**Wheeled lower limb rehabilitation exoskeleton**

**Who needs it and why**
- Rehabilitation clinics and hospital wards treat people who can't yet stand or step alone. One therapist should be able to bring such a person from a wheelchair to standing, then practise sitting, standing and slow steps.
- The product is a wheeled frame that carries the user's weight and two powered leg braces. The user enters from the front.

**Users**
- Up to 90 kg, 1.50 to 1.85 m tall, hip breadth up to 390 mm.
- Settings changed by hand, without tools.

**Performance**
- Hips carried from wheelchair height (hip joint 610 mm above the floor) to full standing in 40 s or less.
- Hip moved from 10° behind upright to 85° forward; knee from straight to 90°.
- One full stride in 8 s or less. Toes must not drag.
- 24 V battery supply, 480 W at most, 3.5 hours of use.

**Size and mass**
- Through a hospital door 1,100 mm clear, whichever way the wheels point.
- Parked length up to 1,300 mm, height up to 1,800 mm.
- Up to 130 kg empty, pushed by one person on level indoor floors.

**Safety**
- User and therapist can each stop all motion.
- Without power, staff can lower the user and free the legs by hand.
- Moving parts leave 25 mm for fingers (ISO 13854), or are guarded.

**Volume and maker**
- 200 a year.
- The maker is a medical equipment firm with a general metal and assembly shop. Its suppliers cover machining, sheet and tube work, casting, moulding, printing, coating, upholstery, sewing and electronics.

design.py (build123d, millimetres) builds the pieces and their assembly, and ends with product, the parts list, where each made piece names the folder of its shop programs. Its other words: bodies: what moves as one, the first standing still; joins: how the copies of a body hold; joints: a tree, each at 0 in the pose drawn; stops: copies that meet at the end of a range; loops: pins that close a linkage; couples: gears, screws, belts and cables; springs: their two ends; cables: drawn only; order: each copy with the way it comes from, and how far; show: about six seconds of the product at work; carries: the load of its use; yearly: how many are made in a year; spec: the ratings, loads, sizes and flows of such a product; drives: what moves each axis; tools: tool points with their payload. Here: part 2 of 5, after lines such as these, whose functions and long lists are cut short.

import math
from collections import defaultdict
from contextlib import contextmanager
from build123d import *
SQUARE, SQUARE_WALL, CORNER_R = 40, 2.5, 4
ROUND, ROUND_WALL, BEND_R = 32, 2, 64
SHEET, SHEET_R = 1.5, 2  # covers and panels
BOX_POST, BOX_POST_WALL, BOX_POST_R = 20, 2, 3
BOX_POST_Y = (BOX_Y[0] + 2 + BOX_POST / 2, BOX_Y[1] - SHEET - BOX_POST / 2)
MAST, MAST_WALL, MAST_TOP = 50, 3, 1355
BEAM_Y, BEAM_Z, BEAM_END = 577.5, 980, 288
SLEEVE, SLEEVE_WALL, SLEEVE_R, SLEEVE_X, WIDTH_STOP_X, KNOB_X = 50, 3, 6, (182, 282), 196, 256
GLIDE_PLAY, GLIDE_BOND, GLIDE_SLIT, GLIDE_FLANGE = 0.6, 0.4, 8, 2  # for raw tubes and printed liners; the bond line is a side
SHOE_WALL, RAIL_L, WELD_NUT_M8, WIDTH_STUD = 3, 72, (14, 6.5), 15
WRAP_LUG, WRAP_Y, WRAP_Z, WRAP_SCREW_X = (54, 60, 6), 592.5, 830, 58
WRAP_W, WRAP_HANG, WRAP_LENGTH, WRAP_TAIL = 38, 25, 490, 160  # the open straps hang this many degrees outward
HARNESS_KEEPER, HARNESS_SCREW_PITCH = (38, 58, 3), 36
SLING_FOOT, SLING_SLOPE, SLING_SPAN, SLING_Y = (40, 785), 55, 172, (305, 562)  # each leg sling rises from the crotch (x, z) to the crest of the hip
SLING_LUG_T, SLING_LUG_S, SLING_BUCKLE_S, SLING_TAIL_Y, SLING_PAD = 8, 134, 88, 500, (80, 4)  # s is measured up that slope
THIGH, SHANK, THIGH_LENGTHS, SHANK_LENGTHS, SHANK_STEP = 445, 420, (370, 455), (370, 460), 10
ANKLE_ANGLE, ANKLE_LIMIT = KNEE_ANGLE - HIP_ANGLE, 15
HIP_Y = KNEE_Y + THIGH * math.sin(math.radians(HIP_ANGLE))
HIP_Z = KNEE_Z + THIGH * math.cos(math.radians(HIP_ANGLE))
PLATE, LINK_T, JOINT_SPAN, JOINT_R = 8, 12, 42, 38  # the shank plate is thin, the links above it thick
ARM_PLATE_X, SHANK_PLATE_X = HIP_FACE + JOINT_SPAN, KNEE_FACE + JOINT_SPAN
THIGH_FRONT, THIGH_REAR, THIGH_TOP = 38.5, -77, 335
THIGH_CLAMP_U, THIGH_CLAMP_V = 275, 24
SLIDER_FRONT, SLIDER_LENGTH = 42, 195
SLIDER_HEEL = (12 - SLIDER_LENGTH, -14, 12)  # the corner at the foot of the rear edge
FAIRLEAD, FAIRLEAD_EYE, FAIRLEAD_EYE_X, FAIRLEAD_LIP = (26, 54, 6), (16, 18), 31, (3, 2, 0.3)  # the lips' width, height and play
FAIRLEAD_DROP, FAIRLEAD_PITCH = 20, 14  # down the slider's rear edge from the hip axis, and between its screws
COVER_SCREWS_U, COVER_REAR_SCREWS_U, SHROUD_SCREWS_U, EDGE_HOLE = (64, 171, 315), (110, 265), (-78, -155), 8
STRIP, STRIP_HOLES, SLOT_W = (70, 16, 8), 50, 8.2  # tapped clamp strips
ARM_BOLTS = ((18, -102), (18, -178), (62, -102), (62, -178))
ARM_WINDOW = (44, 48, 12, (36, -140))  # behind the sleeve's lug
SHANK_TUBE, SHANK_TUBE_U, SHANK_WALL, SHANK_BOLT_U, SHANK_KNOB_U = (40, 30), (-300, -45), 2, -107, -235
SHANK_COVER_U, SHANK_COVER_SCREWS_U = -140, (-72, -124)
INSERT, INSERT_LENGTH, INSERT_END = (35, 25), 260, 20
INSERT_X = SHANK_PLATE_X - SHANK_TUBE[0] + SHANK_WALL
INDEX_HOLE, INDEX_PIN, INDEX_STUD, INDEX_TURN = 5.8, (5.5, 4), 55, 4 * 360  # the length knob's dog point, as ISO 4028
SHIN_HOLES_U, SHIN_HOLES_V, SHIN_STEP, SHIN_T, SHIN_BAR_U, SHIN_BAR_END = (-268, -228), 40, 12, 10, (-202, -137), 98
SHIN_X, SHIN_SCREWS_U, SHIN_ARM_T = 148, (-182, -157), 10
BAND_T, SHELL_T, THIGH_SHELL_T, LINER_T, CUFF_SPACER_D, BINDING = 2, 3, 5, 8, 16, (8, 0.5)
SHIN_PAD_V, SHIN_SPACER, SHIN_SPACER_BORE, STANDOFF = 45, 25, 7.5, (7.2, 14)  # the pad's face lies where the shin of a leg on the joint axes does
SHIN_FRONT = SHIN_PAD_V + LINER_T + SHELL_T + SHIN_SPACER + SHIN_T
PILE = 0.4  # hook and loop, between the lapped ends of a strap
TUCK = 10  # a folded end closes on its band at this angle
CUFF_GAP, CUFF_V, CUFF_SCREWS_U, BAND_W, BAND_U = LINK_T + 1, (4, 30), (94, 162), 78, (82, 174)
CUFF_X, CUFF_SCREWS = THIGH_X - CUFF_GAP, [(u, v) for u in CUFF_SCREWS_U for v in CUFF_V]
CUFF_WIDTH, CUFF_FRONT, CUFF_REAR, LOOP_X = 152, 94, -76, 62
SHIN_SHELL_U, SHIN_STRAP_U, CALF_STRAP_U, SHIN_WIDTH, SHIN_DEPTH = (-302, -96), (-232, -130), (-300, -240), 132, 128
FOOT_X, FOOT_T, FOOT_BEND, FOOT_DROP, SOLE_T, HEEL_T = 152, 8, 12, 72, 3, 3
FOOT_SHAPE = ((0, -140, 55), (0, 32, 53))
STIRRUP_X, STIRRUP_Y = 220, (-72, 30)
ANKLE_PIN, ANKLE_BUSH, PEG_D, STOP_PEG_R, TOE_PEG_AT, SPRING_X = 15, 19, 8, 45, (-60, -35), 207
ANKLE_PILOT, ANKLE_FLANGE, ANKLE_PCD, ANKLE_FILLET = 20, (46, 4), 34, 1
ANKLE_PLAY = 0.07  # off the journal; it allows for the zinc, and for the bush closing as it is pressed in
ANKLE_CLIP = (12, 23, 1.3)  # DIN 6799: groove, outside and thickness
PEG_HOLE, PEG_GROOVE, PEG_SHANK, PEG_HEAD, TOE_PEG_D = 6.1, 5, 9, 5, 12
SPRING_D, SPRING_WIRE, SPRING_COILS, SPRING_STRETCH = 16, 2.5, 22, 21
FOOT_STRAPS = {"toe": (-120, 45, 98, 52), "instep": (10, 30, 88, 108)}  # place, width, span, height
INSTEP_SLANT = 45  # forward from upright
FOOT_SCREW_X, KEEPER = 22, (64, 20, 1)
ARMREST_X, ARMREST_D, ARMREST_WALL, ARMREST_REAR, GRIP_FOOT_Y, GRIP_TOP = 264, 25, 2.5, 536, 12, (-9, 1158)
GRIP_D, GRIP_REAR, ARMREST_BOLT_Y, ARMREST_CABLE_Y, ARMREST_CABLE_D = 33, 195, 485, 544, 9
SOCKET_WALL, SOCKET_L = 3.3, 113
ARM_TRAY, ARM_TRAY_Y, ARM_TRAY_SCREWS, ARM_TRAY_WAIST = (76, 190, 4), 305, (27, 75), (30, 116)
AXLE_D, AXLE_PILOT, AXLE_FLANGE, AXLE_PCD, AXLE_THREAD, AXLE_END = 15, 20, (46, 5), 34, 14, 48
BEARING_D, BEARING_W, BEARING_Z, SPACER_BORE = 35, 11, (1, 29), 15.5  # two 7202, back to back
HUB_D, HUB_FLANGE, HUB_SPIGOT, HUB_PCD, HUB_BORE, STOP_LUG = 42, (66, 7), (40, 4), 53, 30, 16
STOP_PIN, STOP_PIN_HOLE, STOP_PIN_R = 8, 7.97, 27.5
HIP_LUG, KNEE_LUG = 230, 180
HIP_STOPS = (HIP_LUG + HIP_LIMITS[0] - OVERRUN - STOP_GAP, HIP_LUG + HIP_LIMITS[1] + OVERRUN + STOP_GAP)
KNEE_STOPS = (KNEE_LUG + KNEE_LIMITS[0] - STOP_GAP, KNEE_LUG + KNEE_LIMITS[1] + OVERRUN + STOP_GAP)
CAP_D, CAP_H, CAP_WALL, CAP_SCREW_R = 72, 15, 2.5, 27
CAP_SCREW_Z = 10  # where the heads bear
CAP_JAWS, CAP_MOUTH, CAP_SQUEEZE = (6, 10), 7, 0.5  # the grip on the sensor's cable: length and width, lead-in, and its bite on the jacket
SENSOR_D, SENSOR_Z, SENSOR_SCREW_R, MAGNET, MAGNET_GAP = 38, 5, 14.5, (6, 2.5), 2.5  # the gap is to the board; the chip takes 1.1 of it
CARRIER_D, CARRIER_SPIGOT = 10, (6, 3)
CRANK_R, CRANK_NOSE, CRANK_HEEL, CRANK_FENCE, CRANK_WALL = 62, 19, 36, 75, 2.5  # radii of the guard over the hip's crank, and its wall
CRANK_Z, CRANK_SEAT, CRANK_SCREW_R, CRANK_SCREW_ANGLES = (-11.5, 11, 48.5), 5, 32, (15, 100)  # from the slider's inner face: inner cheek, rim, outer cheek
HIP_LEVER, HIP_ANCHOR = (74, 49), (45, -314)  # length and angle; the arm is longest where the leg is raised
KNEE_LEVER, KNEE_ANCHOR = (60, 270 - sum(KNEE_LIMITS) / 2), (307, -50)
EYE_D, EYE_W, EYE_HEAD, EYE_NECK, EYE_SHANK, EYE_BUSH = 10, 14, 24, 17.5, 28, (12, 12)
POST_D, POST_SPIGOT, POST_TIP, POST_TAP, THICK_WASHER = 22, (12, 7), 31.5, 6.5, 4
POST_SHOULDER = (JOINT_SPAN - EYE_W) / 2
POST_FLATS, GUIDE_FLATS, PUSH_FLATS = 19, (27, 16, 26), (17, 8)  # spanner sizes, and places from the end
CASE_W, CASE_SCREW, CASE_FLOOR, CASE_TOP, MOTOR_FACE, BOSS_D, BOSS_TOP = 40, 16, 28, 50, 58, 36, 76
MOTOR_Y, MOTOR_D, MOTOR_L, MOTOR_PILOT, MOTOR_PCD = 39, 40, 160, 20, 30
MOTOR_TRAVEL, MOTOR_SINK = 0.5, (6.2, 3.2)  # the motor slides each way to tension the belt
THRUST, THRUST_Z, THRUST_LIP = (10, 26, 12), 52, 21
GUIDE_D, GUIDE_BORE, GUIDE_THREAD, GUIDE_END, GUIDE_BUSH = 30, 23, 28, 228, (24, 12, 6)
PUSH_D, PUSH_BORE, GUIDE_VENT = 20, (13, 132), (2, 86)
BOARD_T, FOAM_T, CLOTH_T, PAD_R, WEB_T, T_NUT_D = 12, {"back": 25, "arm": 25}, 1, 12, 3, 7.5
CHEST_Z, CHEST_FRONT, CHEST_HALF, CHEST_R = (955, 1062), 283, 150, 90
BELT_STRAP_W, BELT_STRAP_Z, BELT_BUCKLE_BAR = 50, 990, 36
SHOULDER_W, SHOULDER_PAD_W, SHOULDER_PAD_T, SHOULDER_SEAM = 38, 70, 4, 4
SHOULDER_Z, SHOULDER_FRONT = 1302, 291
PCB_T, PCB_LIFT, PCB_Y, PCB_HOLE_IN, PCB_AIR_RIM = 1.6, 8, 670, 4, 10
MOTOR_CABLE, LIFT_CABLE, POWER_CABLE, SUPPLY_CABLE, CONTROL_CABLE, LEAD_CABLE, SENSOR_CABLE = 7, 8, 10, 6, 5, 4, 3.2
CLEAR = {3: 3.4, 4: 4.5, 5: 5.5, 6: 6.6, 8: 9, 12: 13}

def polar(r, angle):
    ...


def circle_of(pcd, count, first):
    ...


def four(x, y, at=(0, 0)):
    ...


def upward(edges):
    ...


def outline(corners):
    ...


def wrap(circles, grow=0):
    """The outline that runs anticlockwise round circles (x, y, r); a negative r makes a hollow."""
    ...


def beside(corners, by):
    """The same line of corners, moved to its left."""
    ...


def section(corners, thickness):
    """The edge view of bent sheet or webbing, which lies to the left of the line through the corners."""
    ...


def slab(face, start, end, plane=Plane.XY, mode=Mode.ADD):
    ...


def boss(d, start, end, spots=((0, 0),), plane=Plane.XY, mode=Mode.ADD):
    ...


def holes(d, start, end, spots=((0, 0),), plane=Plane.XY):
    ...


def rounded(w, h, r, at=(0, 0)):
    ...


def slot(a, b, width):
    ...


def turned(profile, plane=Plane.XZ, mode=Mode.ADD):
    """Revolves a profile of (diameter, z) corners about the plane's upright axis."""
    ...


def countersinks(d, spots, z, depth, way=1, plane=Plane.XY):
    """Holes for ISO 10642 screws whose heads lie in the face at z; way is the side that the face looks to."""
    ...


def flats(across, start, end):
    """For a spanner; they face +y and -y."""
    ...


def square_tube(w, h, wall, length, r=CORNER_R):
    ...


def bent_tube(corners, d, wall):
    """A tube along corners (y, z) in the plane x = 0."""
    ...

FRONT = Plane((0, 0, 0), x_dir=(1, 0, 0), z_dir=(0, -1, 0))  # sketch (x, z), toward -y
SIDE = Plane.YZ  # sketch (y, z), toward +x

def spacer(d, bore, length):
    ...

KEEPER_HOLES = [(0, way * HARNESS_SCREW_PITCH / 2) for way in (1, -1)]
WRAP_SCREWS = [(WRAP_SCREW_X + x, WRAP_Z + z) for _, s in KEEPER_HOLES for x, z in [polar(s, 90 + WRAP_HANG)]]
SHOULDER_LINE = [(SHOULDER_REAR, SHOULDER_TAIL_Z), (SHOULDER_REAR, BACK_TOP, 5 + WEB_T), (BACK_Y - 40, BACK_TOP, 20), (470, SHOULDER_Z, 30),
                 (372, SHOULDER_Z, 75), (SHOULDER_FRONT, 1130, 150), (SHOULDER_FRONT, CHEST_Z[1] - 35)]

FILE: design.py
def make_shoulder_strap():
    """Its tail runs through a cam buckle behind the backrest, and lets out 240 mm."""
    with BuildPart() as strap:
        slab(section(SHOULDER_LINE, WEB_T), -SHOULDER_W / 2, SHOULDER_W / 2, SIDE)
    return strap.part


SHOULDER_PAD_LINE = [(450, SHOULDER_Z), *SHOULDER_LINE[4:6], (SHOULDER_FRONT, CHEST_Z[1] + 12)]
SHOULDER_FLAP_W = (SHOULDER_PAD_W - SHOULDER_SEAM) / 2


def make_shoulder_pad():
    """Spacer fabric."""
    with BuildPart() as pad:
        slab(section(beside(SHOULDER_PAD_LINE, WEB_T), SHOULDER_PAD_T), -SHOULDER_PAD_W / 2, SHOULDER_PAD_W / 2, SIDE)
        fillet(pad.edges().filter_by(Axis.Y).group_by(Axis.Z)[0], 12)
    return pad.part


def make_shoulder_flap():
    """Two close over the strap, and meet in a seam down its middle."""
    # The fold that joins a flap to the pad's edge is left off
    with BuildPart() as flap:
        slab(section(beside(SHOULDER_PAD_LINE, -BAND_T), BAND_T), -SHOULDER_FLAP_W / 2, SHOULDER_FLAP_W / 2, SIDE)
        fillet(flap.edges().filter_by(Axis.Y).group_by(Axis.Z)[0], 8)
    return flap.part


def fold_width(r):
    return r + r * math.tan(math.radians(45 + TUCK / 2))


WING_TIP = [(245, 520, 100), (288, 440, 6), (340, 515, 90), (340, 602, 30)]


def make_pelvic_wrap():
    """One of two padded wings that close round the hips; both hang open from their lugs."""
    root, top, low = MAST / 2 + 7, WRAP_Z + 35, WRAP_Z - 35
    shape = [(root, top, 6), (root, low + 20, 10), (130, 630, 100), *WING_TIP, (232, 640, 40), (215, 745, 60), (80, top, 30)]
    with BuildPart() as wing:
        slab(outline(shape), -WEB_T / 2, WEB_T / 2, FRONT)
        holes(CLEAR[6], -WEB_T, WEB_T, WRAP_SCREWS, FRONT)
    return wing.part


def make_wing_binding():
    """Tape that is sewn over the free edge of a wing."""
    (width, t), (_, tip, corner, end) = BINDING, WING_TIP
    start = Vector(*tip[:2]) + (Vector(*corner[:2]) - Vector(*tip[:2])).normalized() * 1.7 * width
    with BuildPart() as tape:
        slab(section([(start.X, start.Y), corner, (end[0], end[1] - end[2])], width), 0, t, FRONT)
    return tape.part


def make_wrap_strap():
    """Webbing of one width, sewn along the root of a wing. Its free end runs round the locking bar of a buckle half: the hips' girth is set from 800 to 1,400 mm.

    z = 0 lies between its screws.
    """
    y, fold, end = WEB_T / 2, 2 * WEB_T, -WRAP_LENGTH
    far, over = y - fold_width(fold), y - 2 * WEB_T - PILE
    line = [(over, end + WRAP_TAIL), (over, end + 45, 20), (far, end + 20, 20), (far, end, fold), (y, end, fold), (y, HARNESS_KEEPER[1] / 2)]
    with BuildPart() as strap:
        slab(section(line, WEB_T), -WRAP_W / 2, WRAP_W / 2, SIDE)
        holes(CLEAR[6], -y, y, KEEPER_HOLES, FRONT)
    return strap.part


def make_harness_keeper():
    """It clamps a strap to its lug."""
    with BuildPart() as keeper:
        slab(rounded(*HARNESS_KEEPER[:2], 6), 0, HARNESS_KEEPER[2])
        holes(CLEAR[6], 0, HARNESS_KEEPER[2], KEEPER_HOLES)
    return keeper.part


# Leg slings: x runs up the slope from the crotch, y rearward as in the product.
SLING_SEAT = [(SLING_LUG_S - 50, SLING_Y[1], 20), (0, SLING_Y[1] - 80, 70), (0, SLING_Y[0] + 110, 100), (10, SLING_Y[0], 34)]


def make_leg_sling():
    """It carries the user under one sit bone, and moves with the thigh. Both ends fold round the buckle's bars; the long tail sets the hips on the hip axis."""
    (front, rear), fold = SLING_Y, 2 * BAND_T
    turn, over = BELT_BUCKLE_BAR - fold, front - 2 * fold
    high, low = SLING_BUCKLE_S + turn, SLING_BUCKLE_S - turn
    line = [(SLING_SPAN + 2 * fold, SLING_TAIL_Y), (SLING_SPAN + 2 * fold, over, 40 + 2 * fold), (high, over, fold), (high, front, fold), (SLING_SPAN, front, 40), (SLING_SPAN, rear, 8),
            *SLING_SEAT, (low, front, fold), (low, over, fold), (low - 40, over)]
    with BuildPart() as sling:
        slab(section(line, BAND_T), -BELT_STRAP_W / 2, BELT_STRAP_W / 2)
        holes(CLEAR[6], -rear, BAND_T - rear, [(SLING_LUG_S + s, 0) for _, s in KEEPER_HOLES], FRONT)
    return sling.part


def make_sling_pad():
    """Spacer fabric, from the buttock to the groin."""
    (width, t), (rear, *seat, front) = SLING_PAD, beside([(SLING_SPAN, SLING_Y[1]), *SLING_SEAT, (SLING_SPAN, SLING_Y[0])], BAND_T)[1:-1]
    ends = [Vector(*corner[:2]) + (Vector(*next_to[:2]) - Vector(*corner[:2])).normalized() * short for corner, next_to, short in ((rear, seat[0], 15), (front, seat[-1], 32))]
    with BuildPart() as pad:
        slab(section([(ends[0].X, ends[0].Y), *seat, (ends[1].X, ends[1].Y)], t), -width / 2, width / 2)
    return pad.part


# ================================================================ hip arms and forearm supports
SLEEVE_L, SLEEVE_HOLES = SLEEVE_X[1] - SLEEVE_X[0], [(0, x - SLEEVE_X[0]) for x in (WIDTH_STOP_X, KNOB_X)]
SOCKET_Y = BEAM_Y - SLEEVE / 2
RAIL_AT = (HIP_ANCHOR[0], HIP_Y - BOX_POST_Y[1])
FORK = BOX_POST + GLIDE_PLAY + 2 * SHOE_WALL
FORK_ROOT, FORK_END = RAIL_AT[1] + BOX_POST / 2 + SHOE_WALL + 1.5, RAIL_AT[1] - BOX_POST / 2 + 2


def make_hip_sleeve():
    """z runs outward; -y is its top, and the tube's seam lies opposite."""
    with BuildPart() as tube:
        square_tube(SLEEVE, SLEEVE, SLEEVE_WALL, SLEEVE_L, SLEEVE_R)
        holes(CLEAR[8], 0, SLEEVE, SLEEVE_HOLES, FRONT)
    return tube.part


def make_glide_liner():
    """It slides on the pelvis beam. It is set in the welded and coated sleeve with gap-filling epoxy, on a mandrel of its bore; the slit passes the tube's seam."""
    outside, bore = SLEEVE - 2 * SLEEVE_WALL - 2 * GLIDE_BOND, SQUARE + GLIDE_PLAY
    with BuildPart() as liner:
        slab(rounded(outside, outside, CORNER_R), 0, SLEEVE_L)
        slab(rounded(SLEEVE, SLEEVE, SLEEVE_R), -GLIDE_FLANGE, 0)
        slab(rounded(bore, bore, CORNER_R - 1), -GLIDE_FLANGE, SLEEVE_L, mode=Mode.SUBTRACT)
        chamfer(liner.faces().sort_by(Axis.Z)[0].inner_wires()[0].edges(), 1)
        holes(CLEAR[8], 0, SLEEVE, SLEEVE_HOLES, FRONT)
        slab(slot((0, GLIDE_SLIT / 2), (0, 2 * SLEEVE_L), GLIDE_SLIT), -SLEEVE, 0, FRONT, Mode.SUBTRACT)
    return liner.part


def make_rail_shoe():
    """It lines the fork in the hip arm's tail; y = 0 is the fork's root, z = 0 the arm's inner face."""
    half, gap, end = FORK / 2 - 0.1, (BOX_POST + GLIDE_PLAY) / 2, FORK_END - FORK_ROOT
    with BuildPart() as shoe:
        slab(outline([(-half, end), (half, end), (half, 0, 2), (-half, 0, 2)]), -0.1, LINK_T - 3)
        slab(outline([(-half - 4, end, 2), (half + 4, end, 2), (half + 4, 3, 2), (-half - 4, 3, 2)]), -3, -0.1)
        slab(rounded(2 * gap, SHOE_WALL, 0.5, (0, -SHOE_WALL / 2)), 0, LINK_T + 2)
        slab(rounded(2 * gap, 2 * SHOE_WALL, 0.5), LINK_T + 0.1, LINK_T + 2)
        mouth = [(gap, -SHOE_WALL), (gap, end + 2), (gap + 1, end), (gap + 1, end - 1)]
        slab(outline([*mouth, *((-x, y) for x, y in mouth[::-1])]), -3, LINK_T, mode=Mode.SUBTRACT)
    return shoe.part


def make_sleeve_lug():
    top, rear, front = BEAM_Z - SLEEVE / 2 - HIP_Z, HIP_Y - BEAM_Y - SLEEVE / 2, -90
    with BuildPart() as lug:
        slab(outline([(top, rear, 1), (top, front, 8), (6, front, 8), (6, rear, 8)]), 0, LINK_T)
        holes(CLEAR[6], 0, LINK_T, ARM_BOLTS)
    return lug.part


def make_armrest_socket():
    """z runs forward from the sleeve; +x is its outer side. All holes lie where the armrest's load doesn't strain the wall."""
    with BuildPart() as tube:
        boss(ROUND, 0, SOCKET_L)
        holes(ROUND - 2 * SOCKET_WALL, 0, SOCKET_L)
        holes(CLEAR[6], -ROUND, ROUND, [(0, SOCKET_Y - ARMREST_BOLT_Y)], SIDE)
        holes(ARMREST_CABLE_D, 0, ROUND, [(0, SOCKET_Y - ARMREST_CABLE_Y)], SIDE)
    return tube.part


ARMREST = [(ARMREST_REAR, BEAM_Z), (GRIP_FOOT_Y, BEAM_Z, BEND_R), GRIP_TOP]
GRIP_LEAN = math.degrees(math.atan2(GRIP_FOOT_Y - GRIP_TOP[0], GRIP_TOP[1] - BEAM_Z))
ARMREST_HOLES_Y = [ARMREST_BOLT_Y + k * 20 for k in range(3)]


def make_armrest_tube():
    with BuildPart() as tube:
        bent_tube(ARMREST, ARMREST_D, ARMREST_WALL)
        holes(CLEAR[6], -ROUND, ROUND, [(y, BEAM_Z) for y in ARMREST_HOLES_Y], SIDE)
    return tube.part


def make_arm_tray():
    with BuildPart() as tray:
        slab(rounded(*ARM_TRAY[:2], 12), 0, ARM_TRAY[2])
        for side in (1, -1):
            slab(rounded(ARM_TRAY[0], ARM_TRAY_WAIST[1], 16, (side * (ARM_TRAY[0] + ARM_TRAY_WAIST[0]) / 2, 0)), 0, ARM_TRAY[2], mode=Mode.SUBTRACT)
        holes(CLEAR[6] + 0.4, 0, ARM_TRAY[2], four(*ARM_TRAY_SCREWS))
    return tray.part


def make_clamp_strip():
    with BuildPart() as strip:
        slab(rounded(*STRIP[:2], 3, (STRIP_HOLES / 2, 0)), 0, STRIP[2])
        holes(8, 0, STRIP[2], [(0, 0), (STRIP_HOLES, 0)])
    return strip.part


def make_nut_strip():
    """It is welded into the mouth of the shank tube."""
    return make_clamp_strip()


# ================================================================ links
AXLE_SCREWS = circle_of(AXLE_PCD, 4, 45)


def axle_seat(stops):
    holes(AXLE_PILOT, 0, LINK_T)
    holes(4, 0, LINK_T, AXLE_SCREWS)
    holes(STOP_PIN_HOLE, 0, LINK_T, [polar(STOP_PIN_R, angle) for angle in stops])


def hub_seat(lug, t):
    holes(HUB_SPIGOT[0], 0, t)
    holes(CLEAR[5], 0, t, circle_of(HUB_PCD, 4, lug + 45))
    holes(3, 0, t, circle_of(2 * CAP_SCREW_R, 2, lug))


def edge_holes(v, places):
    """Tapped for the M3 cover screws, in the long edge at v."""
    holes(3, *sorted((-v, math.copysign(EDGE_HOLE, v) - v)), [(u, LINK_T / 2) for u in places], FRONT)


def make_hip_arm():
    """It carries the hip hub; its tail holds the rear eye of the hip rod, and ends in a fork on the width rail."""
    u, half = RAIL_AT[0], FORK / 2
    prongs = [(u + way * 21, FORK_END + 4, 4) for way in (-1, 1)]
    with BuildPart() as plate:
        slab(wrap([(0, 0, JOINT_R), (-20, -171, 18), (8, -205, -12), *prongs, (66, -182, 10), (56, -88, 20), (62, -38, -23)]), 0, LINK_T)
        slab(rounded(*ARM_WINDOW), 0, LINK_T, mode=Mode.SUBTRACT)
        slab(outline([(u - half, FORK_END - 1), (u + half, FORK_END - 1), (u + half, FORK_ROOT, 2), (u - half, FORK_ROOT, 2)]), 0, LINK_T, mode=Mode.SUBTRACT)
        hub_seat(HIP_LUG, LINK_T)
        holes(POST_SPIGOT[0], 0, LINK_T, [HIP_ANCHOR])
        holes(6, 0, LINK_T, ARM_BOLTS)
    return plate.part


CRANK_SCREWS = [polar(CRANK_SCREW_R, angle) for angle in CRANK_SCREW_ANGLES]
SLIDER_TAPER = math.degrees(math.asin((JOINT_R - SLIDER_HEEL[2]) / math.hypot(*SLIDER_HEEL[:2])) - math.atan(SLIDER_HEEL[1] / SLIDER_HEEL[0]))
FAIRLEAD_SEAT = Rot(0, 0, -SLIDER_TAPER) * Pos(-FAIRLEAD_DROP, -JOINT_R, LINK_T / 2) * FRONT.location  # on the slider's rear edge
FAIRLEAD_SCREWS = circle_of(FAIRLEAD_PITCH, 2, 0)


def make_thigh_slider():
    """The top of the thigh, with the hip lever; the ends of its slot bound the thigh's length."""
    lever = polar(*HIP_LEVER)
    ends = (THIGH_CLAMP_U - THIGH_LENGTHS[1], THIGH_CLAMP_U + STRIP_HOLES - THIGH_LENGTHS[0])
    with BuildPart() as plate:
        slab(wrap([(0, 0, JOINT_R), (*lever, 16), (12, SLIDER_FRONT + 10, -10), (12 - SLIDER_LENGTH, SLIDER_FRONT - 12, 12), SLIDER_HEEL]), 0, LINK_T)
        axle_seat(HIP_STOPS)
        holes(POST_SPIGOT[0], 0, LINK_T, [lever])
        holes(4, 0, LINK_T, CRANK_SCREWS)
        slab(slot(*[(u, THIGH_CLAMP_V) for u in ends], SLOT_W), 0, LINK_T, mode=Mode.SUBTRACT)
        edge_holes(SLIDER_FRONT, SHROUD_SCREWS_U)
        holes(3, -EDGE_HOLE, 0, FAIRLEAD_SCREWS, Plane(FAIRLEAD_SEAT))
    return plate.part


def make_fairlead():
    """It straddles the slider's rear edge and keeps the knee's cables beside the hip hub; they slide in its rounded eye when the thigh's length is set.

    y runs outward from the middle of the edge, z rearward.
    """
    (width, length, t), (lip, height, play) = FAIRLEAD, FAIRLEAD_LIP
    half = (LINK_T + play) / 2
    groove = [(half, 0), (half, 1 - height), (half + 1, -height)]
    with BuildPart() as fairlead:
        slab(outline([(-width / 2, -half - lip), (width / 2, -half - lip), *((way * width / 2, length - half - lip, 10) for way in (1, -1))]), 0, t)
        slab(rounded(*FAIRLEAD_EYE, 5, (0, FAIRLEAD_EYE_X)), 0, t, mode=Mode.SUBTRACT)
        fillet([edge for face in fairlead.faces().filter_by(Axis.Z) for edge in face.inner_wires()[0].edges()], t / 2 - 0.5)
        slab(outline([(-half - lip, 0), (-half - lip, -height), (half + lip, -height), (half + lip, 0)]), -width / 2, width / 2, SIDE)
        slab(outline([*groove, *((-y, z) for y, z in groove[::-1])]), -width, width, SIDE, Mode.SUBTRACT)
        holes(CLEAR[3] + 0.2, 0, t, FAIRLEAD_SCREWS)
    return fairlead.part


def make_thigh_plate():
    corners = [(98, THIGH_REAR + 16, 16), (KNEE_ANCHOR[0], THIGH_REAR + 12, 12), (THIGH_TOP - 10, -22, 10), (THIGH_TOP - 6, THIGH_FRONT - 6, 6)]
    with BuildPart() as plate:
        slab(wrap([(0, 0, THIGH_FRONT), *corners]), 0, LINK_T)
        axle_seat(KNEE_STOPS)
        holes(POST_SPIGOT[0], 0, LINK_T, [KNEE_ANCHOR])
        holes(CLEAR[8], 0, LINK_T, [(THIGH_CLAMP_U + u, THIGH_CLAMP_V) for u in (0, STRIP_HOLES)])
        holes(5, 0, LINK_T, CUFF_SCREWS)
        edge_holes(THIGH_FRONT, COVER_SCREWS_U)
        edge_holes(THIGH_REAR, COVER_REAR_SCREWS_U)
    return plate.part


def make_shank_plate():
    lever = polar(*KNEE_LEVER)
    with BuildPart() as plate:
        slab(wrap([(0, 0, JOINT_R), (-202, 4, 10), (-204, -14, 8), (-180, -42, 12), (*lever, 16)]), 0, PLATE)
        hub_seat(KNEE_LUG, PLATE)
        holes(POST_SPIGOT[0], 0, PLATE, [lever])
        holes(SLOT_W, 0, PLATE, [(SHANK_BOLT_U + u, 0) for u in (0, STRIP_HOLES)])
    return plate.part


def thigh_cover(side):
    """A channel over the knee rod; z runs outward from the inner face of the thigh plate.

    Its lower edge stays over 25 mm from the shank plate as far as the hard stop (ISO 13854, fingers).
    Its top slants under the shroud, and clears the hip arm when the shortest thigh swings back to its stop.
    """
    out, front, rear, bend = LINK_T + JOINT_SPAN + SHEET, THIGH_FRONT + SHEET, THIGH_REAR - SHEET, SHEET_R + SHEET
    shape = [(56, front + 1), (56, 32, 4), (90, -28, 30), (98, rear + 8, 20), (98, rear - 1), (290, rear - 1), (290, rear + 8), (329, 4, 10), (329, front + 1)]
    with BuildPart() as cover:
        slab(section([(front, 0), (front, out, bend), (rear, out, bend), (rear, 0)], SHEET), 0, THIGH_TOP, SIDE)
        slab(outline(shape), 0, out, mode=Mode.INTERSECT)
        holes(CLEAR[3] + 0.6, -front, 0, [(u, LINK_T / 2) for u in COVER_SCREWS_U], FRONT)
        holes(CLEAR[3] + 0.6, 0, -rear, [(u, LINK_T / 2) for u in COVER_REAR_SCREWS_U], FRONT)
        if side < 0:
            mirror(about=Plane.XY, mode=Mode.REPLACE)
    return cover.part


def make_left_thigh_cover():
    return thigh_cover(1)


def make_right_thigh_cover():
    return thigh_cover(-1)


def hip_shroud(side):
    """It slides over the thigh cover as the thigh is shortened; z runs outward from the inner face of the slider."""
    out, front, low = 2 * LINK_T + JOINT_SPAN + 2 * SHEET + 1, SLIDER_FRONT + SHEET, -165
    with BuildPart() as shroud:
        slab(section([(front, 0), (front, out, SHEET_R + SHEET), (THIGH_REAR, out)], SHEET), low, 0, SIDE)
        slab(outline([(low, front + 1), (low, THIGH_REAR, 6), (-40, THIGH_REAR, 30), (0, -44, 4), (0, front + 1)]), 0, out, mode=Mode.INTERSECT)
        holes(CAP_D + 3, LINK_T + JOINT_SPAN, out)
        holes(CLEAR[3] + 0.6, -front, 0, [(u, LINK_T / 2) for u in SHROUD_SCREWS_U], FRONT)
        if side < 0:
            mirror(about=Plane.XY, mode=Mode.REPLACE)
    return shroud.part


def make_left_hip_shroud():
    return hip_shroud(1)


def make_right_hip_shroud():
    return hip_shroud(-1)


def crank_guard(side):
    """It turns with the hip lever, and z runs outward from the inner face of the slider.

    A smooth cheek lies toward the user. Rim, front wall and outer cheek shut fingers out of the gap between push tube and hub.
    """
    (inner, rim, outer), wall, tip = CRANK_Z, CRANK_WALL, polar(*HIP_LEVER)
    shape = [(0, 0, CRANK_R), (*tip, CRANK_NOSE), (0, 0, CRANK_HEEL), (-10, 12 - CRANK_R, 12)]
    reach = 2 * CRANK_FENCE
    below, behind = rounded(reach, 2 * reach, 1, (0.5 - reach / 2, 0)), outline([(0, 0), polar(reach, HIP_LEVER[1]), (reach, -reach), (-reach, -reach), (-reach, 0)])
    with BuildPart() as guard:
        slab(wrap(shape), inner, outer)
        fillet(guard.edges().group_by(Axis.Z)[0], wall - 0.5)
        slab(wrap(shape, -wall), inner + wall, outer - wall, mode=Mode.SUBTRACT)
        slab(below, inner + wall, outer, mode=Mode.SUBTRACT)
        slab(behind, rim, outer - wall, mode=Mode.SUBTRACT)
        slab(Face(Wire.make_circle(reach), [Wire.make_circle(CRANK_FENCE)]), rim, outer, mode=Mode.SUBTRACT)
        slab(slot((0, 0), polar(-reach, HIP_LEVER[1]), HUB_FLANGE[0] + 3), outer - wall, outer, mode=Mode.SUBTRACT)
        boss(12, inner + wall, 0, CRANK_SCREWS)
        holes(CLEAR[4], inner, 0, CRANK_SCREWS)
        holes(8.2, inner, -CRANK_SEAT, CRANK_SCREWS)
        if side < 0:
            mirror(about=Plane.XY, mode=Mode.REPLACE)
    return guard.part


def make_left_crank_guard():
    return crank_guard(1)


def make_right_crank_guard():
    return crank_guard(-1)


def make_shank_tube():
    """z runs up from its lower end; +x is its outer face. It is tapped for the cover front and back, and serves either leg."""
    low, high = SHANK_TUBE_U
    with BuildPart() as tube:
        square_tube(*SHANK_TUBE, SHANK_WALL, high - low)
        holes(SLOT_W, 0, SHANK_TUBE[0], [(0, u - low) for u in (SHANK_KNOB_U, SHANK_BOLT_U, SHANK_BOLT_U + STRIP_HOLES)], SIDE)
        holes(INDEX_HOLE, -SHANK_TUBE[0], 0, [(0, SHANK_KNOB_U - low)], SIDE)
        holes(3, -SHANK_TUBE[1], SHANK_TUBE[1], [(0, u - low) for u in SHANK_COVER_SCREWS_U], FRONT)
    return tube.part


def make_shank_cover():
    """It folds over the mouth of the shank tube; z = 0 is the tube's middle."""
    top, half, wide = SHANK_TUBE_U[1] + SHEET_R + SHEET, SHANK_TUBE[1] / 2, SHANK_TUBE[0] / 2 - 0.5
    with BuildPart() as cover:
        slab(section([(top, -half), (top, half + SHEET, SHEET_R + SHEET), (SHANK_COVER_U, half + SHEET)], SHEET), -wide, wide)
        holes(CLEAR[3] + 0.6, -half - SHEET, -half, [(u, 0) for u in SHANK_COVER_SCREWS_U], FRONT)
    return cover.part


INDEX_HOLES = [(0, INSERT_END + length + SHANK_KNOB_U) for length in range(SHANK_LENGTHS[0], SHANK_LENGTHS[1] + 1, SHANK_STEP)]

def make_shank_insert():
    """z runs up from its lower end. The knob's stud runs in the slot, and its point pins one of the holes to the shank tube."""
    with BuildPart() as tube:
        square_tube(*INSERT, SHANK_WALL, INSERT_LENGTH)
        slab(slot(INDEX_HOLES[0], INDEX_HOLES[-1], SLOT_W), 0, INSERT[0], SIDE, Mode.SUBTRACT)
        holes(INDEX_HOLE, -INSERT[0], 0, INDEX_HOLES, SIDE)
        holes(ANKLE_BUSH, -INSERT[0], INSERT[0], [(0, INSERT_END)], SIDE)
        holes(PEG_HOLE, 0, INSERT[0], [(0, INSERT_END + STOP_PEG_R)], SIDE)
        holes(PEG_D + 0.1, -INSERT[0], 0, [(0, INSERT_END + STOP_PEG_R)], SIDE)
    return tube.part


def make_shin_arm():
    """Tapped for the length knob, and for the bracket's two knobs."""
    with BuildPart() as arm:
        slab(wrap([(SHANK_KNOB_U, 0, 15), *((u, SHIN_HOLES_V, 13) for u in SHIN_HOLES_U[::-1])]), 0, SHIN_ARM_T)
        holes(8, 0, SHIN_ARM_T, [(SHANK_KNOB_U, 0), *((u, SHIN_HOLES_V) for u in SHIN_HOLES_U)])
    return arm.part


SHIN_BRACKET_X = SHANK_PLATE_X + SHIN_ARM_T


def shin_bracket(side):
    """Its bar crosses in front of the shin, and three pairs of holes set it a step forward or back; z is the distance from the middle of the frame."""
    out, bend, (low, high) = SHIN_BRACKET_X + SHIN_T, 2.5 * SHIN_T, SHIN_BAR_U
    heel, foot, rear = SHIN_HOLES_V + SHIN_STEP + 8, SHIN_HOLES_U[0] - 11, SHIN_HOLES_V - SHIN_STEP - 8
    with BuildPart() as bracket:
        slab(section([(SHIN_FRONT, SHIN_BAR_END), (SHIN_FRONT, out, bend), (rear, out)], SHIN_T), foot, high, SIDE)
        slab(outline([(high, SHIN_FRONT + 1), (low, SHIN_FRONT + 1), (low, heel, SHIN_T), (foot, heel, 6), (foot, rear, 6), (low, rear, 20), (high, rear + 14, 10)]), 0, out, mode=Mode.INTERSECT)
        fillet(bracket.edges().filter_by(Axis.Y).group_by(Axis.Z)[0], 10)
        holes(SLOT_W, 0, out, [(u, SHIN_HOLES_V + k * SHIN_STEP) for u in SHIN_HOLES_U for k in (-1, 0, 1)])
        holes(CLEAR[5], -SHIN_FRONT, 0, [(u, SHIN_X) for u in SHIN_SCREWS_U], FRONT)
        if side < 0:
            mirror(about=Plane.XY, mode=Mode.REPLACE)
    return bracket.part


def make_left_shin_bracket():
    return shin_bracket(1)


def make_right_shin_bracket():
    return shin_bracket(-1)


# ================================================================ cuffs
# Thigh cuffs: x runs inward from the bands' outer side, y forward, z along the thigh.
CUFF_LINE = [(0, CUFF_FRONT, 46), (0, CUFF_REAR, 70), (CUFF_WIDTH, CUFF_REAR, 70), (CUFF_WIDTH, CUFF_FRONT, 64)]
CUFF_MIDDLE = sum(CUFF_SCREWS_U) / 2
CUFF_SHELL_LINE = [(0, CUFF_V[1] + 13), CUFF_LINE[1], (CUFF_WIDTH / 2 + 6, CUFF_REAR)]
CUFF_HALF = 76


def band_tail(by):
    """The long end of a band, where it lies on the band's inner side and back."""
    return [(CUFF_WIDTH + by, CUFF_FRONT + by, CUFF_LINE[3][2] + by), (CUFF_WIDTH + by, CUFF_REAR - by, CUFF_LINE[2][2] + by)]


def make_thigh_band():
    """Both ends fold back through the loop. One is sewn down; the other laps 270 mm of hook and loop, and 150 on a thigh of 620."""
    top, fold, tail = CUFF_FRONT + fold_width(BAND_T), BAND_T + 0.5, polar(21, -TUCK)
    sewn, free = [[(LOOP_X + way * fold, top, BAND_T), (LOOP_X + way * fold, CUFF_FRONT, BAND_T)] for way in (-1, 1)]
    lap = [(LOOP_X + 12, top, 8), (LOOP_X + 22, CUFF_FRONT + PILE, 8), *band_tail(PILE), (CUFF_WIDTH / 2 + 5, CUFF_REAR - PILE)]
    with BuildPart() as band:
        slab(section([(LOOP_X - fold - tail[0], top + tail[1]), *sewn, *CUFF_LINE, *free[::-1], *lap], BAND_T), -BAND_W / 2, BAND_W / 2)
        holes(CUFF_SPACER_D + 0.5, 0, BAND_T, [(v, way * (CUFF_SCREWS_U[0] - BAND_U[0])) for v in CUFF_V for way in (1, -1)], SIDE)
    return band.part


def make_band_binding():
    """Tape that is sewn over an edge of a thigh band."""
    (width, t), r, over = BINDING, CUFF_LINE[0][2], PILE + BAND_T
    line = [(CUFF_WIDTH - CUFF_LINE[3][2] - 1, CUFF_FRONT + over), *band_tail(over), (CUFF_WIDTH / 2 + 2, CUFF_REAR - over, 2), (CUFF_WIDTH / 2 - 3, CUFF_REAR, 2), CUFF_LINE[1]]
    sweep = 72  # round the outer front corner, as far as the sewn end
    cut = r * math.tan(math.radians(sweep / 2))
    corner, (x, y) = CUFF_FRONT - r + cut, polar(cut + 1, 90 - sweep)
    with BuildPart() as tape:
        slab(section([*line, (0, corner, r), (x, corner + y)], t), -width / 2, width / 2)
    return tape.part


def make_thigh_shell():
    """Four countersunk screws in two rows take the hip drive's moment; their heads lie flush under the liner."""
    with BuildPart() as shell:
        slab(section(beside(CUFF_SHELL_LINE, BAND_T), THIGH_SHELL_T), -CUFF_HALF, CUFF_HALF)
        countersinks(5, [(v, u - CUFF_MIDDLE) for u, v in CUFF_SCREWS], BAND_T + THIGH_SHELL_T, THIGH_SHELL_T, plane=SIDE)
    return shell.part


def make_thigh_liner():
    with BuildPart() as liner:
        slab(section(beside(CUFF_SHELL_LINE, BAND_T + THIGH_SHELL_T), LINER_T), -CUFF_HALF - 4, CUFF_HALF + 4)
    return liner.part


def make_cuff_spacer():
    """It passes through the band and bears on the shell."""
    return spacer(CUFF_SPACER_D, CLEAR[5], CUFF_GAP + BAND_T)


# Shin cuffs: x across the shin, y forward from the front of the straps, z along the shank.
SHIN_HALF = SHIN_WIDTH / 2
LAP, CALF_R = BAND_T + PILE, 58
SHIN_CORNERS = [(SHIN_HALF, 0, 52), (-SHIN_HALF, 0, 52)]
SHIN_LINE = [(-SHIN_HALF - LAP, CALF_R + 5 - SHIN_DEPTH), (-SHIN_HALF - LAP, -SHIN_DEPTH - LAP, CALF_R + LAP), (SHIN_HALF, -SHIN_DEPTH - LAP, CALF_R), *SHIN_CORNERS,
             (-SHIN_HALF, -SHIN_DEPTH, CALF_R), (0, -SHIN_DEPTH)]  # the ends lap round a quarter of the calf


def shin_front(depth):
    return [(SHIN_HALF, -depth), *SHIN_CORNERS, (-SHIN_HALF, -depth)]


def shin_cup(depth, inside, t, low, high):
    """The corners of both wings are rounded."""
    r = depth - SHIN_CORNERS[0][2] - 1
    slab(section(beside(shin_front(depth), inside), t), low, high)
    slab(outline([(1, low), (1, high), (-depth, high, r), (-depth, low, r)]), -SHIN_HALF, SHIN_HALF, SIDE, Mode.INTERSECT)


def make_shin_shell():
    with BuildPart() as shell:
        shin_cup(68, BAND_T, SHELL_T, *SHIN_SHELL_U)
        holes(STANDOFF[0], 0, BAND_T + SHELL_T, [(0, u) for u in SHIN_SCREWS_U], FRONT)
    return shell.part


def make_shin_spacer():
    """It stands round a standoff, between shell and bracket; the screw ends inside it, and the shell stays smooth toward the shin."""
    return spacer(CUFF_SPACER_D, SHIN_SPACER_BORE, SHIN_SPACER)


def make_shin_liner():
    with BuildPart() as liner:
        shin_cup(78, BAND_T + SHELL_T, LINER_T, SHIN_SHELL_U[0] - 2, SHIN_SHELL_U[1] + 10)
    return liner.part


def make_shin_strap():
    with BuildPart() as strap:
        slab(section(SHIN_LINE, BAND_T), *SHIN_STRAP_U)
        holes(CUFF_SPACER_D + 0.5, 0, BAND_T, [(0, u) for u in SHIN_SCREWS_U], FRONT)
    return strap.part


def make_calf_strap():
    with BuildPart() as strap:
        slab(section(SHIN_LINE, BAND_T), *CALF_STRAP_U)
    return strap.part


# ================================================================ feet
# x runs outward from the middle of the foot, y rearward and z up from the ankle axis.
FOOT_SCREWS = [(way * FOOT_SCREW_X, strap[0]) for strap in FOOT_STRAPS.values() for way in (1, -1)]
FOOT_UNDER = -FOOT_DROP - FOOT_T
ANKLE_SCREWS = circle_of(ANKLE_PCD, 4, 45)
ANKLE_CHAMFER = ANKLE_FILLET + 0.2  # stirrup and bush clear the pin's fillets


def foot_plate(side):
    inner, bend, (front, rear) = STIRRUP_X - FOOT_X, FOOT_BEND + FOOT_T, STIRRUP_Y
    out = inner + FOOT_T
    with BuildPart() as plate:
        slab(section([(0, FOOT_UNDER), (out, FOOT_UNDER, bend), (out, 60)], FOOT_T), -rear, -front, FRONT)
        slab(outline([(front, FOOT_UNDER), (rear, FOOT_UNDER), (rear, 0, 60), (24, 58, 12), (-26, 58, 12), (front, -28, 12)]), 0, out, SIDE, Mode.INTERSECT)
        slab(wrap(FOOT_SHAPE), FOOT_UNDER, -FOOT_DROP)
        with BuildSketch(SIDE.offset(inner)):
            SlotArc(Edge.make_circle(STOP_PEG_R, start_angle=90 - ANKLE_LIMIT, end_angle=90 + ANKLE_LIMIT), PEG_D + 0.2)
        extrude(amount=FOOT_T, mode=Mode.SUBTRACT)
        holes(ANKLE_PILOT, inner, out, [(0, 0)], SIDE)
        chamfer(plate.edges(Select.LAST).filter_by(GeomType.CIRCLE).sort_by(Axis.X)[0], ANKLE_CHAMFER)
        holes(4, inner, out, ANKLE_SCREWS, SIDE)
        holes(CLEAR[6], inner, out, [TOE_PEG_AT], SIDE)
        holes(3, FOOT_UNDER, -FOOT_DROP, FOOT_SCREWS)
        if side < 0:
            mirror(about=Plane.YZ, mode=Mode.REPLACE)
    return plate.part


def make_left_foot_plate():
    return foot_plate(1)


def make_right_foot_plate():
    return foot_plate(-1)


def make_sole():
    with BuildPart() as sole:
        slab(wrap(FOOT_SHAPE, 1), FOOT_UNDER - SOLE_T, FOOT_UNDER)
    return sole.part


def make_heel_band():
    """96 mm inside, for a shoe."""
    _, y, r = FOOT_SHAPE[1]
    half = r - 2
    with BuildPart() as band:
        slab(section([(half, y - 14), (half, y + half, half - 2), (-half, y + half, half - 2), (-half, y - 14)], HEEL_T), -FOOT_DROP, 45 - FOOT_DROP)
    return band.part


def strap_arch(kind):
    _, _, span, height = FOOT_STRAPS[kind]
    return min(span / 2 - 4, height - 10)


def strap_plies(kind):
    """The corners of a foot strap above the plate: the outer ply from its end down, and the inner ply up to its end."""
    _, _, span, height = FOOT_STRAPS[kind]
    x, r = span / 2, strap_arch(kind)
    return [(x + LAP, height - r - 2), (x + LAP, height + LAP, r + LAP), (-x, height + LAP, r)], [(x, height, r), (-2, height)]


def make_toe_strap():
    """A hook-and-loop band, screwed to the foot plate."""
    (_, width, span, _), (outer, inner) = FOOT_STRAPS["toe"], strap_plies("toe")
    with BuildPart() as strap:
        slab(section([*outer, (-span / 2, 0, 6), (span / 2, 0, 6), *inner], BAND_T), -width / 2, width / 2, FRONT)
        holes(CLEAR[3], 0, BAND_T, [(FOOT_SCREW_X, 0), (-FOOT_SCREW_X, 0)])
    return strap.part


def make_instep_strap():
    """It is screwed down under the heel, and cut as a chevron: its ends slant forward and close over the instep, which draws the heel into its band."""
    (_, width, span, _), (outer, inner) = FOOT_STRAPS["instep"], strap_plies("instep")
    x, root, rise, (cos, sin) = span / 2, 7, 30, polar(1, INSTEP_SLANT)
    half, ahead, slant = width / 2 / cos, rise * sin / cos, Plane((0, 0, root), x_dir=(1, 0, 0), z_dir=(0, -cos, -sin))
    with BuildPart() as strap:
        slab(section([(-x, root + rise), (-x, 0, 6), (x, 0, 6), (x, root + rise)], BAND_T), -half, half + ahead, FRONT)
        slab(outline([(-half, 0), (half, 0), (half, root), (half - ahead, root + rise), (-half - ahead, root + rise), (-half, root)]), -x, x, SIDE, Mode.INTERSECT)
        for ply in ([*outer, (-x, width * 0.75)], [(x, width * 0.75), *inner]):
            slab(section(ply, BAND_T), -width / 2, width / 2, slant)
        holes(CLEAR[3], 0, BAND_T, [(FOOT_SCREW_X, 0), (-FOOT_SCREW_X, 0)])
    return strap.part


def make_strap_keeper():
    with BuildPart() as keeper:
        slab(rounded(*KEEPER[:2], 4), 0, KEEPER[2])
        holes(CLEAR[3], 0, KEEPER[2], [(FOOT_SCREW_X, 0), (-FOOT_SCREW_X, 0)])
    return keeper.part


BUSH_FLANGE = 1.5
ANKLE_SHOULDER = INSERT_X - BUSH_FLANGE - 0.1 - STIRRUP_X
ANKLE_GROOVE = ANKLE_SHOULDER + BUSH_FLANGE + INSERT[0] + 0.8


def make_ankle_pin():
    """It passes through the stirrup from the foot's side; z = 0 is the stirrup's inner face."""
    (flange, thick), pilot, d, g = ANKLE_FLANGE, ANKLE_PILOT - 0.02, ANKLE_PIN - ANKLE_PLAY, ANKLE_GROOVE
    groove, wide = ANKLE_CLIP[0], ANKLE_CLIP[2] + 0.05
    with BuildPart() as pin:
        turned([(0, -thick), (flange - 1, -thick), (flange, 0.5 - thick), (flange, 0), (pilot, 0, ANKLE_FILLET), (pilot, ANKLE_SHOULDER - 0.4), (pilot - 0.8, ANKLE_SHOULDER),
                (d, ANKLE_SHOULDER, ANKLE_FILLET), (d, g), (groove, g), (groove, g + wide), (d, g + wide), (d, g + 3.5), (d - 1, g + 4), (0, g + 4)])
        countersinks(4, ANKLE_SCREWS, -thick, thick, -1)
    return pin.part


def make_ankle_bush():
    d, end = ANKLE_BUSH + 0.04, INSERT[0] + 0.5
    with BuildPart() as bush:
        turned([(ANKLE_PIN, ANKLE_CHAMFER - BUSH_FLANGE), (ANKLE_PIN + 2 * ANKLE_CHAMFER, -BUSH_FLANGE), (22, -BUSH_FLANGE), (22, 0), (d, 0), (d, end - 0.5), (d - 1, end), (ANKLE_PIN, end)])
    return bush.part


def peg(d, stand, shank):
    """The spring's hook lies in the groove, stand from the shoulder; the head has flats, and the shank ends in M6."""
    neck = -stand - 1.5
    with BuildPart() as pin:
        turned([(0, neck - PEG_HEAD), (d - 1, neck - PEG_HEAD), (d, neck - PEG_HEAD + 0.5), (d, neck), (PEG_GROOVE, neck), (PEG_GROOVE, neck + 3), (d, neck + 3),
                (d, 0), (6, 0), (6, shank - 0.7), (4.6, shank), (0, shank)])
        flats(d - 2, neck - PEG_HEAD, neck - 1)
    return pin.part


def make_stop_peg():
    return peg(PEG_D, INSERT_X + INSERT[0] - SHANK_WALL - SPRING_X, SHANK_WALL + PEG_SHANK)


def make_toe_peg():
    return peg(TOE_PEG_D, STIRRUP_X - SPRING_X, FOOT_T + PEG_SHANK)


SPRING_TOP = (-STOP_PEG_R * math.sin(math.radians(ANKLE_ANGLE)), STOP_PEG_R * math.cos(math.radians(ANKLE_ANGLE)))
SPRING_OVER = (PEG_GROOVE + SPRING_WIRE) / 2 + 0.1  # from a peg's axis to the middle of the hook's wire
SPRING_LENGTH = math.dist(SPRING_TOP, TOE_PEG_AT) + 2 * SPRING_OVER


def make_toe_spring():
    r = (SPRING_D - SPRING_WIRE) / 2
    with BuildPart() as spring:
        boss(SPRING_D, 2 * r - 1, SPRING_LENGTH - 2 * r + 1)
        holes(SPRING_D - 2 * SPRING_WIRE - 2, 0, SPRING_LENGTH)
        with Locations((0, 0, r), (0, 0, SPRING_LENGTH - r)):
            Torus(r, SPRING_WIRE / 2, rotation=(90, 0, 0))
        slab(rounded(2 * SPRING_D, 2 * SPRING_D, 1), 0, SPRING_LENGTH, mode=Mode.INTERSECT)
    return spring.part


# ================================================================ pivots
HUB_END = JOINT_SPAN + HUB_SPIGOT[1]
AXLE_NUT_Z = BEARING_Z[1] + BEARING_W
HUB_SCREWS = circle_of(HUB_PCD, 4, 45)


def make_axle():
    """The magnet carrier of the angle sensor sits in its end."""
    (flange, thick), pilot, seat = AXLE_FLANGE, AXLE_PILOT - 0.02, AXLE_NUT_Z - 2.5
    with BuildPart() as axle:
        turned([(0, -LINK_T - thick), (flange - 1, -LINK_T - thick), (flange, 0.5 - LINK_T - thick), (flange, -LINK_T), (pilot, -LINK_T), (pilot, 0.6), (pilot - 0.8, 1),
                (AXLE_D, 1), (AXLE_D, seat - 0.5), (AXLE_THREAD, seat), (AXLE_THREAD, AXLE_END - 1), (AXLE_THREAD - 2, AXLE_END), (0, AXLE_END)])
        holes(CARRIER_SPIGOT[0] + 0.1, AXLE_END - CARRIER_SPIGOT[1], AXLE_END)
        countersinks(4, AXLE_SCREWS, -LINK_T - thick, thick, -1)
    return axle.part


def magnet_top(plate):
    """Above the axle's end, under a cap that stands on a plate of this thickness."""
    return JOINT_SPAN + plate + SENSOR_Z - MAGNET_GAP - AXLE_END


def magnet_carrier(plate):
    """Aluminium: it holds the magnet clear of the steel axle and nut, which would short its poles."""
    (spigot, deep), top, pocket = CARRIER_SPIGOT, magnet_top(plate), MAGNET[0] + 0.1
    with BuildPart() as carrier:
        turned([(0, 0.3 - deep), (spigot - 0.6, 0.3 - deep), (spigot, 0.6 - deep), (spigot, 0), (CARRIER_D, 0), (CARRIER_D, top - 0.3), (CARRIER_D - 0.6, top),
                (pocket, top), (pocket, top - MAGNET[1]), (0, top - MAGNET[1])])
    return carrier.part


def make_hip_magnet_carrier():
    return magnet_carrier(LINK_T)


def make_knee_magnet_carrier():
    return magnet_carrier(PLATE)


def hub_lug():
    """The inner flange is milled down to one lug, which meets the stop pins."""
    r, fillet_r, half = HUB_D / 2, 3.2, STOP_LUG / 2
    root = math.sqrt((r + fillet_r) ** 2 - (half + fillet_r) ** 2)
    touch = Vector(root, half + fillet_r) * (r / (r + fillet_r))
    edges = [Edge.make_three_point_arc(touch, (-r, 0), (touch.X, -touch.Y))]
    for way in (1, -1):
        centre, a, b = Vector(root, way * (half + fillet_r)), Vector(touch.X, way * touch.Y), Vector(root, way * half)
        edges += [Edge.make_three_point_arc(a, centre + (a + b - centre * 2).normalized() * fillet_r, b), Edge.make_line(b, (HUB_FLANGE[0], way * half))]
    return upward([*edges, Edge.make_line((HUB_FLANGE[0], half), (HUB_FLANGE[0], -half))])


def make_hub():
    (flange, thick), spigot, seat, z = HUB_FLANGE, HUB_SPIGOT[0] - 0.04, BEARING_D - 0.02, BEARING_Z[0]
    with BuildPart() as hub:
        boss(flange, z, z + thick)
        slab(hub_lug(), z, z + thick, mode=Mode.INTERSECT)
        turned([(0, z + thick), (HUB_D, z + thick), (HUB_D, JOINT_SPAN - thick), (flange, JOINT_SPAN - thick), (flange, JOINT_SPAN), (spigot, JOINT_SPAN),
                (spigot, HUB_END - 0.5), (spigot - 1, HUB_END), (0, HUB_END)])
        turned([(0, z), (seat + 0.8, z), (seat, z + 0.4), (seat, z + BEARING_W), (HUB_BORE, z + BEARING_W), (HUB_BORE, BEARING_Z[1]), (seat, BEARING_Z[1]),
                (seat, HUB_END - 0.4), (seat + 0.8, HUB_END), (0, HUB_END)], mode=Mode.SUBTRACT)
        holes(5, JOINT_SPAN - thick, JOINT_SPAN, HUB_SCREWS)
    return hub.part


def make_bearing_spacer():
    return spacer(20, SPACER_BORE, BEARING_Z[1] - BEARING_Z[0] - BEARING_W)


CAP_SCREWS, SENSOR_SCREWS = circle_of(2 * CAP_SCREW_R, 2, 90), circle_of(2 * SENSOR_SCREW_R, 2, 90)


def make_joint_cap():
    """It holds the angle sensor; the cable is pressed into the notch at +x, whose jaws keep pull and flexing from the plug."""
    roof, (length, width), half = CAP_H - CAP_WALL, CAP_JAWS, (SENSOR_CABLE - CAP_SQUEEZE) / 2
    notch = [(CAP_MOUTH / 2, 0), (half, SENSOR_Z), (half, roof - 1, 1)]
    with BuildPart() as cap:
        turned([(CAP_D - 2 * CAP_WALL, 0), (CAP_D, 0), (CAP_D, CAP_H, 3), (0, CAP_H), (0, roof), (CAP_D - 2 * CAP_WALL, roof)])
        boss(10, 0, roof, CAP_SCREWS)
        boss(7, SENSOR_Z + PCB_T, roof, SENSOR_SCREWS)
        slab(rounded(length - 1, width, 1, ((CAP_D - length - 1) / 2, 0)), 0, roof)
        holes(CLEAR[3], 0, CAP_H, CAP_SCREWS)
        holes(6.4, CAP_SCREW_Z, CAP_H, CAP_SCREWS)
        holes(2.3, SENSOR_Z, CAP_H - 2, SENSOR_SCREWS)
        slab(outline([*notch, *((-y, *rest) for y, *rest in notch[::-1])]), CAP_D / 2 - length - 1, CAP_D, SIDE, Mode.SUBTRACT)
    return cap.part


def make_rod_post():
    (spigot, deep), pin, groove = POST_SPIGOT, EYE_D - 0.03, POST_SHOULDER + EYE_W + 0.3
    with BuildPart() as post:
        turned([(0, -deep), (spigot - 0.8, -deep), (spigot - 0.03, 0.4 - deep), (spigot - 0.03, 0), (POST_D, 0), (POST_D, POST_SHOULDER - 3), (POST_D - 6, POST_SHOULDER - 0.15),
                (pin, POST_SHOULDER - 0.15), (pin, groove), (8, groove), (8, groove + 1.05), (pin, groove + 1.05), (pin, POST_TIP - 0.5), (pin - 1, POST_TIP), (0, POST_TIP)])
        holes(8, -deep, POST_TAP)
        flats(POST_FLATS, 0, POST_SHOULDER)
    return post.part


# ================================================================ push rods
CASE_SCREWS = [(x, y) for x in (CASE_SCREW, -CASE_SCREW) for y in (-CASE_SCREW, MOTOR_Y + CASE_SCREW)]
MOTOR_SCREWS = [(x, y + MOTOR_Y) for x, y in circle_of(MOTOR_PCD, 4, 0)]
THRUST_TOP = THRUST_Z + THRUST[2]


def case_outline():
    return rounded(CASE_W, CASE_W + MOTOR_Y, 4, (0, MOTOR_Y / 2))


def belt_room():
    return slot((0, 0), (0, MOTOR_Y), 31)


def motor_slot(spot, width):
    return slot((spot[0], spot[1] - MOTOR_TRAVEL), (spot[0], spot[1] + MOTOR_TRAVEL), width)


EYE_THREAD_Z = EYE_NECK - 4.5


def rod_eye_blank():
    """A barrel with an M10 shank, undercut for the jam nut."""
    r, neck, shoulder = EYE_HEAD / 2, EYE_D - 2.4, EYE_THREAD_Z - 2.5
    with BuildPart() as blank:
        turned([(0, -r), (EYE_W - 2, -r), (EYE_HEAD, -r / 2), (EYE_HEAD, r / 2), (EYE_W, shoulder), (neck, shoulder), (neck, EYE_THREAD_Z), (EYE_D, EYE_THREAD_Z),
                (EYE_D, EYE_SHANK - 1), (EYE_D - 2, EYE_SHANK), (0, EYE_SHANK)])
    return blank.part


def make_rod_eye():
    blank = rod_eye_blank()
    with BuildPart() as eye:
        add(blank)
        boss(3 * EYE_SHANK, -EYE_W / 2, EYE_W / 2, plane=SIDE, mode=Mode.INTERSECT)
        holes(EYE_BUSH[0], -EYE_W, EYE_W, plane=SIDE)
    return eye.part


def make_belt_case():
    with BuildPart() as case:
        slab(case_outline(), EYE_NECK, CASE_TOP)
        slab(belt_room(), CASE_FLOOR, CASE_TOP, mode=Mode.SUBTRACT)
        holes(EYE_D, EYE_NECK, CASE_FLOOR)
        holes(CLEAR[4], EYE_NECK, CASE_TOP, CASE_SCREWS)
    return case.part


def make_motor_plate():
    """The motor sits in slots; a key reaches its four screws past the belt."""
    with BuildPart() as plate:
        slab(case_outline(), CASE_TOP, MOTOR_FACE)
        boss(BOSS_D, MOTOR_FACE, BOSS_TOP)
        holes(THRUST_LIP, CASE_TOP, THRUST_Z)
        holes(THRUST[1], THRUST_Z, THRUST_TOP)
        holes(GUIDE_THREAD - 1, THRUST_TOP, BOSS_TOP)
        holes(GUIDE_THREAD, THRUST_TOP + 3, BOSS_TOP)  # M28 x 1
        slab(motor_slot((0, MOTOR_Y), MOTOR_PILOT + 0.1), CASE_TOP, MOTOR_FACE, mode=Mode.SUBTRACT)
        holes(4, CASE_TOP, MOTOR_FACE, CASE_SCREWS)
        for spot in MOTOR_SCREWS:
            slab(motor_slot(spot, CLEAR[3]), CASE_TOP, MOTOR_FACE, mode=Mode.SUBTRACT)
            slab(motor_slot(spot, MOTOR_SINK[0]), CASE_TOP, CASE_TOP + MOTOR_SINK[1], mode=Mode.SUBTRACT)
    return plate.part


GUIDE_THREAD_Z = (THRUST_TOP + 4.5, BOSS_TOP + 1)


def make_guide_tube():
    """Its nose clamps the outer ring of the screw's bearing; the small hole lets out the air behind the wiper."""
    (low, high), neck, (seat, deep, _) = GUIDE_THREAD_Z, GUIDE_THREAD - 1.6, GUIDE_BUSH
    with BuildPart() as tube:
        turned([(GUIDE_BORE, THRUST_TOP), (neck, THRUST_TOP), (neck, low - 0.8), (GUIDE_THREAD, low), (GUIDE_THREAD, high), (neck, high), (neck, high + 2), (GUIDE_D, high + 2),
                (GUIDE_D, GUIDE_END), (seat + 0.8, GUIDE_END), (seat, GUIDE_END - 0.4), (seat, GUIDE_END - deep - 0.5), (GUIDE_BORE, GUIDE_END - deep - 0.5)])
        holes(GUIDE_VENT[0], 0, GUIDE_D, [(0, GUIDE_VENT[1])], FRONT)
        flats(GUIDE_FLATS[0], GUIDE_END - GUIDE_FLATS[2], GUIDE_END - GUIDE_FLATS[1])
    return tube.part


WIPER_Z = GUIDE_END + GUIDE_BUSH[2] / 2


def make_guide_bush():
    (seat, deep, head), end = GUIDE_BUSH, GUIDE_END
    with BuildPart() as bush:
        turned([(PUSH_D, end - deep), (seat - 0.8, end - deep), (seat + 0.06, end - deep + 0.8), (seat + 0.06, end), (GUIDE_D, end), (GUIDE_D, end + head - 0.8), (GUIDE_D - 1.6, end + head),
                (PUSH_D, end + head), (PUSH_D, WIPER_Z + 1.3), (23.4, WIPER_Z + 1.3), (23.4, WIPER_Z - 1.3), (PUSH_D, WIPER_Z - 1.3)])
    return bush.part
